**Background**

We run wafer transfer robots in our own plant and pay for their repairs. We need a vacuum fork: the flat end piece that slides under a 200 mm wafer, grips it and carries it between open cassettes and process stations. The supplier is a sheet-metal and milling shop that sends parts out for coating. It can't fire or grind ceramics.

**Goals**

- Carry 0.13 kg: a 200 mm wafer on its carrier. A bare wafer is 0.725 mm thick.
- Hold that load with the fork rolled on edge while the robot adds 6 m/s² vertically. Assume friction of 0.18 and keep a margin of 1.25 against slipping.
- Tips droop no more than 0.3 mm under the fork's own weight and the load together.
- Be exchangeable at the robot with hand tools, with no hose to disconnect.
- Purchase price about €200, at 300 a year.

**Constraints**

- Wrist: four M3 screws on a 24 mm square, with a vacuum port at its centre. An O-ring in the wrist, 8 mm inside and 12 mm outside diameter, seals against the fork. The clamped area is 36 mm long and 50 mm wide. Vacuum is 70 to 90 kPa below the room.
- The wafer's edge stays at least 15 mm clear of the wrist.
- Cassette pitch is 6.35 mm. The empty fork enters with at least 1 mm of air above and below. Width is at most 170 mm.
- Stations hold the wafer on three ribs parallel to the entry direction: one 45 mm wide on the centre-line, and one 8 mm wide at 57 mm to each side. They start 5 mm on the robot's side of the wafer's centre. Keep 3 mm clear of them.
- Mass at most 120 g.
- Only hard, insulating surfaces may touch the wafer, on at most 0.5 % of its back.
- Clean-room air at 18 to 25 °C; low outgassing.

# The design

Distances x run from the fork's root edge towards its tips. The wafer face is the upper one in use; the port face lies on the wrist.

## What the wafer, cassette and ribs ask for

The load is 0.13 kg × 9.81 = 1.3 N. There are two cases: droop with the fork level, and slip with it on edge, where the extra 6 m/s² raises the load to 0.13 × 15.8 = 2.06 N.

The wrist covers the first 36 mm. A wafer of 100 mm radius with 15 mm of clearance needs its centre at x = 151 or beyond. I put it at x = 155, which leaves 19 mm. Going further out would only add droop.

## Decisions

**1. Four tines, set by the ribs.** Three ribs divide the fork into four tines. The central gap is 58 mm wide and starts at x = 145. The outer slots are 15 mm wide and start at x = 138. The ribs start at x = 150, so the tightest side clearance is (15 − 8)/2 = 3.5 mm. The inner tines are 20.5 mm wide and end at x = 200; the outer ones are 11.5 mm wide and end at x = 191. The 170 mm limit leaves room for a tine outside each outer rib, and overall width is 152 mm. The shank is 50 mm wide, as the wrist is, and flares into the palm.

**2. One suction recess across the palm.** Suction in each tine would need branch channels and four seals, and a leak at any one would weaken them all. One recess needs one passage. It must lie behind the central gap, so its shape matters:

- A round recess of the same area would have its centre at x = 132, 23 mm from the wafer's centre. On edge the load would swivel about it, and the margin would fall to about 1.0.
- A recess 40 mm across and 10 mm along sits at x = 138, only 17 mm away.

The long recess has 379 mm², so 70 kPa pulls with 26.5 N, and friction of 0.18 gives 4.8 N. Sliding uses 2.06/4.8 = 0.43 of this. Swivelling uses 2.06 × 17 = 35 N mm of about 62 N mm, or 0.56. Combined as a root of squares that is 0.71, a margin of 1.4.

**3. A raised rim and four pads.** The recess has a rim 1 mm wide and 0.2 mm high. Each tine carries a 4 mm pad of the same height, 6 mm from its tip. After their 0.1 mm chamfers, rim and pads touch about 121 mm², or 0.4 % of the wafer's back. All pads lie beyond the wafer's centre and the rim lies behind it, so a bowed wafer still bears on the rim, which carries about two thirds of the weight.

**4. Aluminium 6061-T6 with a ceramic skin.** Solid alumina is stiffer and insulates throughout, but needs firing and diamond grinding, which this shop lacks and the €200 aim discourages. Steel of equal bending stiffness would weigh about twice as much as aluminium, near 200 g. Aluminium can be cut from plate here. A 40 µm plasma-electrolytic anodised skin gives the wafer a hard, insulating surface. At 18 to 25 °C, thermal growth is harmless: 23 × 10⁻⁶ × 7 × 155 = 0.025 mm at the wafer's centre, where the central rib's 5 mm of lengthwise clearance has 2 mm to spare.

**5. 2.75 mm thick, set by droop.** I treat the overhang as a plain 50 mm strip with E = 69 GPa and I = 50 × 2.75³/12 = 87 mm⁴. The load, 119 mm from the clamp, lowers the tips by 0.12 mm at the load plus 0.07 mm of slope. The overhang's own 0.83 N, spread about a centre 87 mm out, adds 0.08 mm. The total is about 0.27 mm. The channel takes about a tenth of the shank's stiffness, and the wider palm roughly gives it back. At 2.5 mm the same sum gives 0.35 mm, which fails. More thickness would cost mass and cassette clearance.

Stress is no issue: 225 N mm at the clamp gives about 4 MPa in the section weakened by the channel, against a fatigue strength near 95 MPa, of which thick anodising may take half.

**6. A milled channel under a bonded cover.** A tube along the blade would take cassette clearance. A drilled hole of 1.5 mm would run over 100 mm through a 2.75 mm plate, with about 0.6 mm each side for drift. A milled channel, 5 mm wide and 0.8 mm high under its cover, avoids both.

The cover lies in the wafer face. In the port face its 9.2 mm width would put a seam across the wrist's 8 to 12 mm O-ring. The port is a 5 mm hole, and no seam crosses the face round it.

The cover is 0.5 mm thick and sits 0.1 mm below the wafer face, so it never touches the wafer. Over the 9 mm well at the channel's end, 90 kPa stresses it to about 9 MPa.

**7. A dry seat inside the glue.** The cover stops on a seat 0.8 mm wide round the channel. Outside it a gutter, 1.5 mm wide and 0.15 mm deep, holds low-outgassing epoxy. The seat keeps epoxy out of the channel and the vacuum pulls the cover onto it, so the bond is not peeled. Excess rises through the 0.2 mm seam into a 0.3 mm lead-in.

**8. A tunnel under the rim.** If the cover ran on into the recess, its seam would cross the seal to the wafer. Instead the rebate's wall stops 0.8 mm short of the rim, which leaves 0.5 mm of flat beside the lead-in. Two 9 mm wells, one on each side, are joined by a tunnel 0.6 mm high. An 8.5 mm keyseat cutter enters each well and feeds 2.9 mm towards the other. The cuts meet in a throat of 3.4 × 0.6 = 2 mm², the narrowest point of the passage. A floor of 0.8 mm remains under wells and tunnel.

**9. Only holes at the wrist.** Four 3.6 mm holes take the wrist's M3 screws. Valve, pressure switch and O-ring stay with the robot. The fork has no cable or hose.

## Making 300 a year

No die is needed for either metal part.

- **Blade body:** laser blank from 4 mm plate, milled on a vacuum plate in two set-ups. Equal depth comes off both faces, to limit bowing. Rim and pad tops are finished in one cut, so they share a plane. Edges are rounded 0.3 mm against chipping and scratches. The body is then tumbled and anodised, and its rim, pads and port face are polished.
- **Channel cover:** one laser cut from 0.5 mm sheet, brushed and anodised. It is symmetric about its long axis, so it fits either face up.
- **Bought:** 0.1 g of epoxy per fork.

## Assembly and exchange

1. Check flatness, see that the tunnel is free of burrs and clean the rebate.
2. Lay the body port face down and dispense epoxy along the gutter's outer wall.
3. Press the cover onto its seat, wipe off the excess and cure under a weight.
4. Blow through, then test for leaks at 90 kPa with a wafer on the rim.
5. Clean, dry and bag.
6. At the robot, fit the O-ring and fork, square it to the entry direction within 0.5 mm at the tips, tighten four screws crosswise, level the fork and check the taught positions.

## Check against the brief

| Target | Verdict |
|---|---|
| 0.13 kg on edge, margin 1.25 | Met by calculation: 1.4 at 70 kPa |
| Droop 0.3 mm | To be tested; estimate 0.27 mm, leaving 0.03 mm for flatness |
| 1 mm of air in the cassette | Met by calculation for bare wafers: (6.35 − 0.725 − 2.95)/2 = 1.34 mm, about 1.26 mm after the empty fork's droop. Missed by estimate with wafers on carriers, whose thickness isn't given and which are still to be tested: 130 g of silicon 200 mm across is 130/(2.33 × 314) = 0.178 cm thick, which leaves (6.35 − 1.78 − 2.95)/2 = 0.81 mm even before droop, and glass is much the same. Before release the buyer must say how thick the carriers are, and whether they may go in every second slot only, at half the cassette's capacity. If they are too thick and need every slot, the fork must be redrawn thinner, with a shank that widens straight from the wrist to hold the droop limit, and its droop and mass worked out again. The model doesn't have this change yet: it still shows the fork 2.75 mm thick with the 50 mm shank |
| Width 170 mm | Met: 152 mm |
| 3 mm to the ribs | Met only with the fork squared: 3.5 mm at the outer ribs as drawn. The screws' 0.3 mm of play at 17 mm radius can swing the outer tips 0.3 × 173/17 = 3 mm, so each exchange must include the squaring in step 6 |
| 15 mm from wafer to wrist | Met: 19 mm |
| Mass 120 g | Met: about 96 g from the volume; declared as 105 g |
| Contact 0.5 %, hard and insulating | Area met: 0.4 %. Insulation to be tested, since rim and pads are polished after anodising |
| Low outgassing | To be tested on the cured bond |
| Exchange with hand tools, no hose | Met: four screws and a face seal |
| €200 | Not costed; aluminium plate, a laser-cut cover and no dies serve it, but shop and coater must quote before release |

Weak spots I accept:

- The metal conducts under its skin, so a fork with a worn rim or pad must be replaced.
- There are no dowels, so positions need checking after each exchange.
- Pads only 0.2 mm high leave little room between a domed carrier and the shank; this isn't settled and needs a test with real carriers. If one touches the shank, rim and pads must be made higher.
- The 19 mm between wafer and wrist suits open cassettes, not deep doorways.

design.py (build123d, millimetres) builds the pieces and their assembly, and ends with product, the parts list, where each made piece names the folder of its shop programs. Its other words: bodies: what moves as one, the first standing still; joins: how the copies of a body hold; joints: a tree, each at 0 in the pose drawn; order: each copy with the way it comes from, and how far; stands: false if it is held, hung or bolted down; mounted: what a wall, door or bench holds; part_of: the larger machine; in_place: wound, tied or threaded where it sits; carries: the load of its use; yearly: how many are made in a year; spec: the ratings, loads, sizes and flows of such a product; tools: tool points with their payload.

FILE: design.py
"""Four-tine vacuum fork for a wafer transfer robot. It lies on its pads, port upward."""

import math

from build123d import *


MATERIAL = "aluminium 6061-T6"
SKIN_UM = 40  # white (plasma-electrolytic) hard anodising: the wafer touches only hard, insulating ceramic
PAYLOAD_KG = 0.13  # a 200 mm wafer on its carrier; a bare one weighs 53 g
PAYLOAD_N = round(9.81 * PAYLOAD_KG, 1)
WAFER_X = 155  # the wafer's centre, between suction rim and rest pads; its edge is 19 clear of the wrist

# Blade
LENGTH = 200  # root edge to the inner tips
THICKNESS = 2.75
SHANK_WIDTH = 50
SHANK_LENGTH = 98
FLARE_ANGLE = 55  # from the long axis
GAP_WIDTH = 58  # between the inner tines
GAP_X = 145
INNER_TINE_WIDTH = 20.5
SLOT_WIDTH = 15  # between an inner and an outer tine
SLOT_X = 138
OUTER_TINE_WIDTH = 11.5
OUTER_TIP_X = 191
CORNER_R = 3
SLOT_R = 4
FLARE_R = 6
EDGE_R = 0.3  # round both faces, against chipping and scratches

INNER_TINE_Y = GAP_WIDTH / 2 + INNER_TINE_WIDTH
OUTER_TINE_Y = INNER_TINE_Y + SLOT_WIDTH
HALF_WIDTH = OUTER_TINE_Y + OUTER_TINE_WIDTH
SHOULDER_X = SHANK_LENGTH + (HALF_WIDTH - SHANK_WIDTH / 2) / math.tan(math.radians(FLARE_ANGLE))

# Wrist face: four screws round the vacuum port, which the wrist's O-ring seals
PORT_X = 18
PORT_D = 5
SCREW_PITCH = 24
SCREW_HOLE_D = 3.6
HOLE_CHAMFER = 0.2

# Wafer face, z = 0 of the body. The wafer touches only the suction rim and a rest pad on each tine, all cut from the body.
# The pads lie beyond the wafer's centre, so even a bowed wafer bears on the rim
SUCTION_X = 138
RECESS_LENGTH = 10  # inside the rim
RECESS_WIDTH = 40  # pulls with 26 N at 70 kPa: a friction of 0.18 holds the payload on edge twice over
RIM_WIDTH = 1
PAD_HEIGHT = 0.2  # of rim and rest pads
PAD_CHAMFER = 0.1
REST_PAD_D = 4
REST_PAD_SETBACK = 6  # from the tine's tip

# The cover stops on a dry seat round the channel, and the vacuum draws it onto that seat. The seat dams the epoxy,
# which lies in a gutter outside it; any excess rises through the seam into the lead-in, clear of rim and wafer
COVER_THICKNESS = 0.5
COVER_SINK = 0.1  # below the wafer face
COVER_PLAY = 0.2  # all round
SEAT_WIDTH = 0.8
GUTTER_WIDTH = 1.5
BOND_LINE = 0.15  # the gutter's depth below the seat
REBATE_LEAD_IN = 0.3
RIM_LAND = 0.8  # between the rebate and the rim
REBATE_DEPTH = COVER_SINK + COVER_THICKNESS
LEDGE_WIDTH = SEAT_WIDTH + GUTTER_WIDTH

# Vacuum passage: recess, suction well, tunnel under the rim, second well, channel, port
WELL_D = 9
WELL_FLOOR = 0.8  # left under both wells and the tunnel
TUNNEL_WIDTH = 8.5  # a keyseat cutter's, fed in from each well
TUNNEL_HEIGHT = 0.6
TUNNEL_FEED = 2.9  # from each well's centre; the cuts meet in a throat of 2 mm2
CHANNEL_WIDTH = 5
CHANNEL_HEIGHT = 0.8
CHANNEL_NECK_R = 5  # where it widens into its well
WELL_DEPTH = THICKNESS - WELL_FLOOR
CHANNEL_DEPTH = REBATE_DEPTH + CHANNEL_HEIGHT
CHANNEL_END_X = SUCTION_X - RECESS_LENGTH / 2 - RIM_WIDTH - RIM_LAND - LEDGE_WIDTH - WELL_D / 2
CHANNEL_LENGTH = CHANNEL_END_X - PORT_X

WELLS = [(CHANNEL_END_X, 0), (SUCTION_X, 0)]
TINE_TIPS = [(LENGTH, INNER_TINE_Y - INNER_TINE_WIDTH / 2), (OUTER_TIP_X, OUTER_TINE_Y + OUTER_TINE_WIDTH / 2)]
REST_PADS = [(x - REST_PAD_SETBACK, side * y) for x, y in TINE_TIPS for side in (1, -1)]
SCREW_HOLES = [(PORT_X + i * SCREW_PITCH / 2, j * SCREW_PITCH / 2) for i, j in ((-1, -1), (1, -1), (1, 1), (-1, 1))]


def blade_outline():
    """Shank, flare and four tines, from the middle of the root edge."""
    corners = [  # x, y, radius
        (0, SHANK_WIDTH / 2, CORNER_R),
        (SHANK_LENGTH, SHANK_WIDTH / 2, FLARE_R),
        (SHOULDER_X, HALF_WIDTH, CORNER_R),
        (OUTER_TIP_X, HALF_WIDTH, CORNER_R),
        (OUTER_TIP_X, OUTER_TINE_Y, CORNER_R),
        (SLOT_X, OUTER_TINE_Y, SLOT_R),
        (SLOT_X, INNER_TINE_Y, SLOT_R),
        (LENGTH, INNER_TINE_Y, CORNER_R),
        (LENGTH, GAP_WIDTH / 2, CORNER_R),
        (GAP_X, GAP_WIDTH / 2, SLOT_R),
    ]
    corners = [(x, -y, radius) for x, y, radius in corners] + corners[::-1]
    with BuildSketch() as outline:
        Polygon(*[(x, y) for x, y, _ in corners], align=None)
        for x, y, radius in corners:
            fillet(outline.vertices().sort_by_distance((x, y, 0))[0], radius)
    return outline.sketch


def channel_outline(margin=0.0):
    """The channel with a margin all round, from the centre of its well back to the port."""
    with BuildSketch() as outline:
        with Locations((-CHANNEL_LENGTH / 2, 0)):
            SlotCenterToCenter(CHANNEL_LENGTH, CHANNEL_WIDTH + 2 * margin)
        Circle(WELL_D / 2 + margin)
        neck = outline.vertices().filter_by_position(Axis.X, -WELL_D, 0)
        fillet(neck, CHANNEL_NECK_R - margin)
    return outline.sketch


def cover_outline():
    """The rebate, less the play all round."""
    return channel_outline(LEDGE_WIDTH - COVER_PLAY)


def gutter_outline():
    """The ring between the cover's seat and the rebate's wall."""
    with BuildSketch() as outline:
        add(channel_outline(LEDGE_WIDTH))
        add(channel_outline(SEAT_WIDTH), mode=Mode.SUBTRACT)
    return outline.sketch


def recess_outline(margin=0.0):
    """The suction recess with a margin all round; it lies across the palm."""
    with BuildSketch() as outline:
        with Locations((SUCTION_X, 0)):
            SlotOverall(RECESS_WIDTH + 2 * margin, RECESS_LENGTH + 2 * margin, rotation=90)
    return outline.sketch


def make_blade_body():
    channel_end = Pos(CHANNEL_END_X, 0)
    with BuildPart() as body:
        extrude(blade_outline(), amount=THICKNESS)
        fillet(body.edges().filter_by(Plane.XY), EDGE_R)

        # Screw holes, chamfered on both faces
        with Locations(Plane.XY.offset(THICKNESS)), Locations(*SCREW_HOLES):
            Hole(SCREW_HOLE_D / 2)
        chamfer(body.edges(Select.LAST).filter_by(GeomType.CIRCLE), HOLE_CHAMFER)

        # Suction rim and rest pads
        with BuildSketch():
            add(recess_outline(RIM_WIDTH))
            add(recess_outline(), mode=Mode.SUBTRACT)
            with Locations(*REST_PADS):
                Circle(REST_PAD_D / 2)
        extrude(amount=-PAD_HEIGHT)
        chamfer(body.edges().group_by(Axis.Z)[0], PAD_CHAMFER)

        # Rebate with its lead-in, glue gutter and channel
        extrude(channel_end * channel_outline(LEDGE_WIDTH), amount=REBATE_DEPTH, mode=Mode.SUBTRACT)
        chamfer(body.edges(Select.LAST).group_by(Axis.Z)[0], REBATE_LEAD_IN)
        extrude(channel_end * gutter_outline(), amount=REBATE_DEPTH + BOND_LINE, mode=Mode.SUBTRACT)
        extrude(channel_end * channel_outline(), amount=CHANNEL_DEPTH, mode=Mode.SUBTRACT)

        # Wells, and the tunnel that joins them under the rim
        with BuildSketch():
            with Locations(*WELLS):
                Circle(WELL_D / 2)
        extrude(amount=WELL_DEPTH, mode=Mode.SUBTRACT)
        with BuildSketch(Plane.XY.offset(WELL_DEPTH)):
            with Locations((CHANNEL_END_X + TUNNEL_FEED / 2, 0), (SUCTION_X - TUNNEL_FEED / 2, 0)):
                SlotCenterToCenter(TUNNEL_FEED, TUNNEL_WIDTH)
        extrude(amount=-TUNNEL_HEIGHT, mode=Mode.SUBTRACT)

        # Port, down into the channel
        with Locations((PORT_X, 0, THICKNESS)):
            CounterSinkHole(PORT_D / 2, PORT_D / 2 + HOLE_CHAMFER, THICKNESS - REBATE_DEPTH, 90)
    return body.part


def make_channel_cover():
    """A plain strip that closes the channel; it fits either face up"""
    with BuildPart() as cover:
        extrude(cover_outline(), amount=COVER_THICKNESS)
    return cover.part


def make_bond_layer():
    """The cured epoxy, from the level of the seat: it fills the gutter, and the seam as far as the lead-in"""
    with BuildPart() as bond:
        extrude(gutter_outline(), amount=BOND_LINE)
        with BuildSketch():
            add(channel_outline(LEDGE_WIDTH))
            add(cover_outline(), mode=Mode.SUBTRACT)
        extrude(amount=-(REBATE_DEPTH - REBATE_LEAD_IN))
    return bond.part


if __name__ == "__main__":
    assembly = Compound(children=[
        Location((0, 0, PAD_HEIGHT)) * make_blade_body(),  # Blade body-1
        Location((CHANNEL_END_X, 0, PAD_HEIGHT + REBATE_DEPTH)) * make_bond_layer(),  # Bond layer-1
        Location((CHANNEL_END_X, 0, PAD_HEIGHT + COVER_SINK)) * make_channel_cover(),  # Channel cover-1
    ])

# The fork has no axis, drive or cable. Wrist, screws, O-ring, valve and pressure switch are the robot's.
product = {
    "name": "Four-tine vacuum wafer fork",
    "yearly": 300,
    "part_of": "wafer transfer robot",
    "stands": False,
    "mounted": ["Blade body-1"],  # the wrist clamps only its first 36 mm, and the rest overhangs
    "pieces": {
        # The finishes are the anodised skin of alumina, which is polished on rim, pads and port face
        "Blade body": {"folder": "blade_body", "material": MATERIAL, "finish": "#ebe3cb ceramic"},
        "Channel cover": {"folder": "channel_cover", "material": MATERIAL, "finish": "#e2dfd6 ceramic"},
        "Bond layer": {"bought": "low-outgassing epoxy resin", "material": "resin", "finish": "#d8d2c0 plastic", "grams": 0.1},
    },
    "bodies": {"blade": ["Blade body-1", "Bond layer-1", "Channel cover-1"]},
    "joins": [["Bond layer-1", "Blade body-1", "glue"], ["Channel cover-1", "Bond layer-1", "glue"]],
    "joints": [],
    # Excess epoxy is wiped off, and the cover cures under a weight.
    # The fork is then blown through, and tested for leaks at 90 kPa with a wafer on it.
    "order": [
        {"put": ["Blade body-1"]},
        {"put": ["Bond layer-1"], "in_place": "poured"},
        {"put": ["Channel cover-1"], "from": [0, 0, -1], "travel": 10},
    ],
    "tools": [{"on": "Blade body-1", "at": [WAFER_X, 0, 0], "payload_kg": PAYLOAD_KG}],
    "carries": [{"on": ["Blade body-1"], "newtons": PAYLOAD_N, "way": [0, 0, 1]}],  # in use the wafer face is upward
    "spec": {
        "size": [LENGTH, 2 * HALF_WIDTH, PAD_HEIGHT + THICKNESS],
        "grams": 105,
        "loads": [{"on": "Blade body-1", "newtons": PAYLOAD_N, "way": [0, 0, 1], "at": [WAFER_X, 0, 0]}],
        "mates": [["Blade body-1", f"holes {SCREW_PITCH}"]],
        "flows": [{"of": "air", "bar": -0.9, "in": [SUCTION_X, 0, PAD_HEIGHT + WELL_DEPTH / 2],
                   "out": [PORT_X, 0, PAD_HEIGHT + (CHANNEL_DEPTH + THICKNESS) / 2], "bore": TUNNEL_HEIGHT}],
    },
}
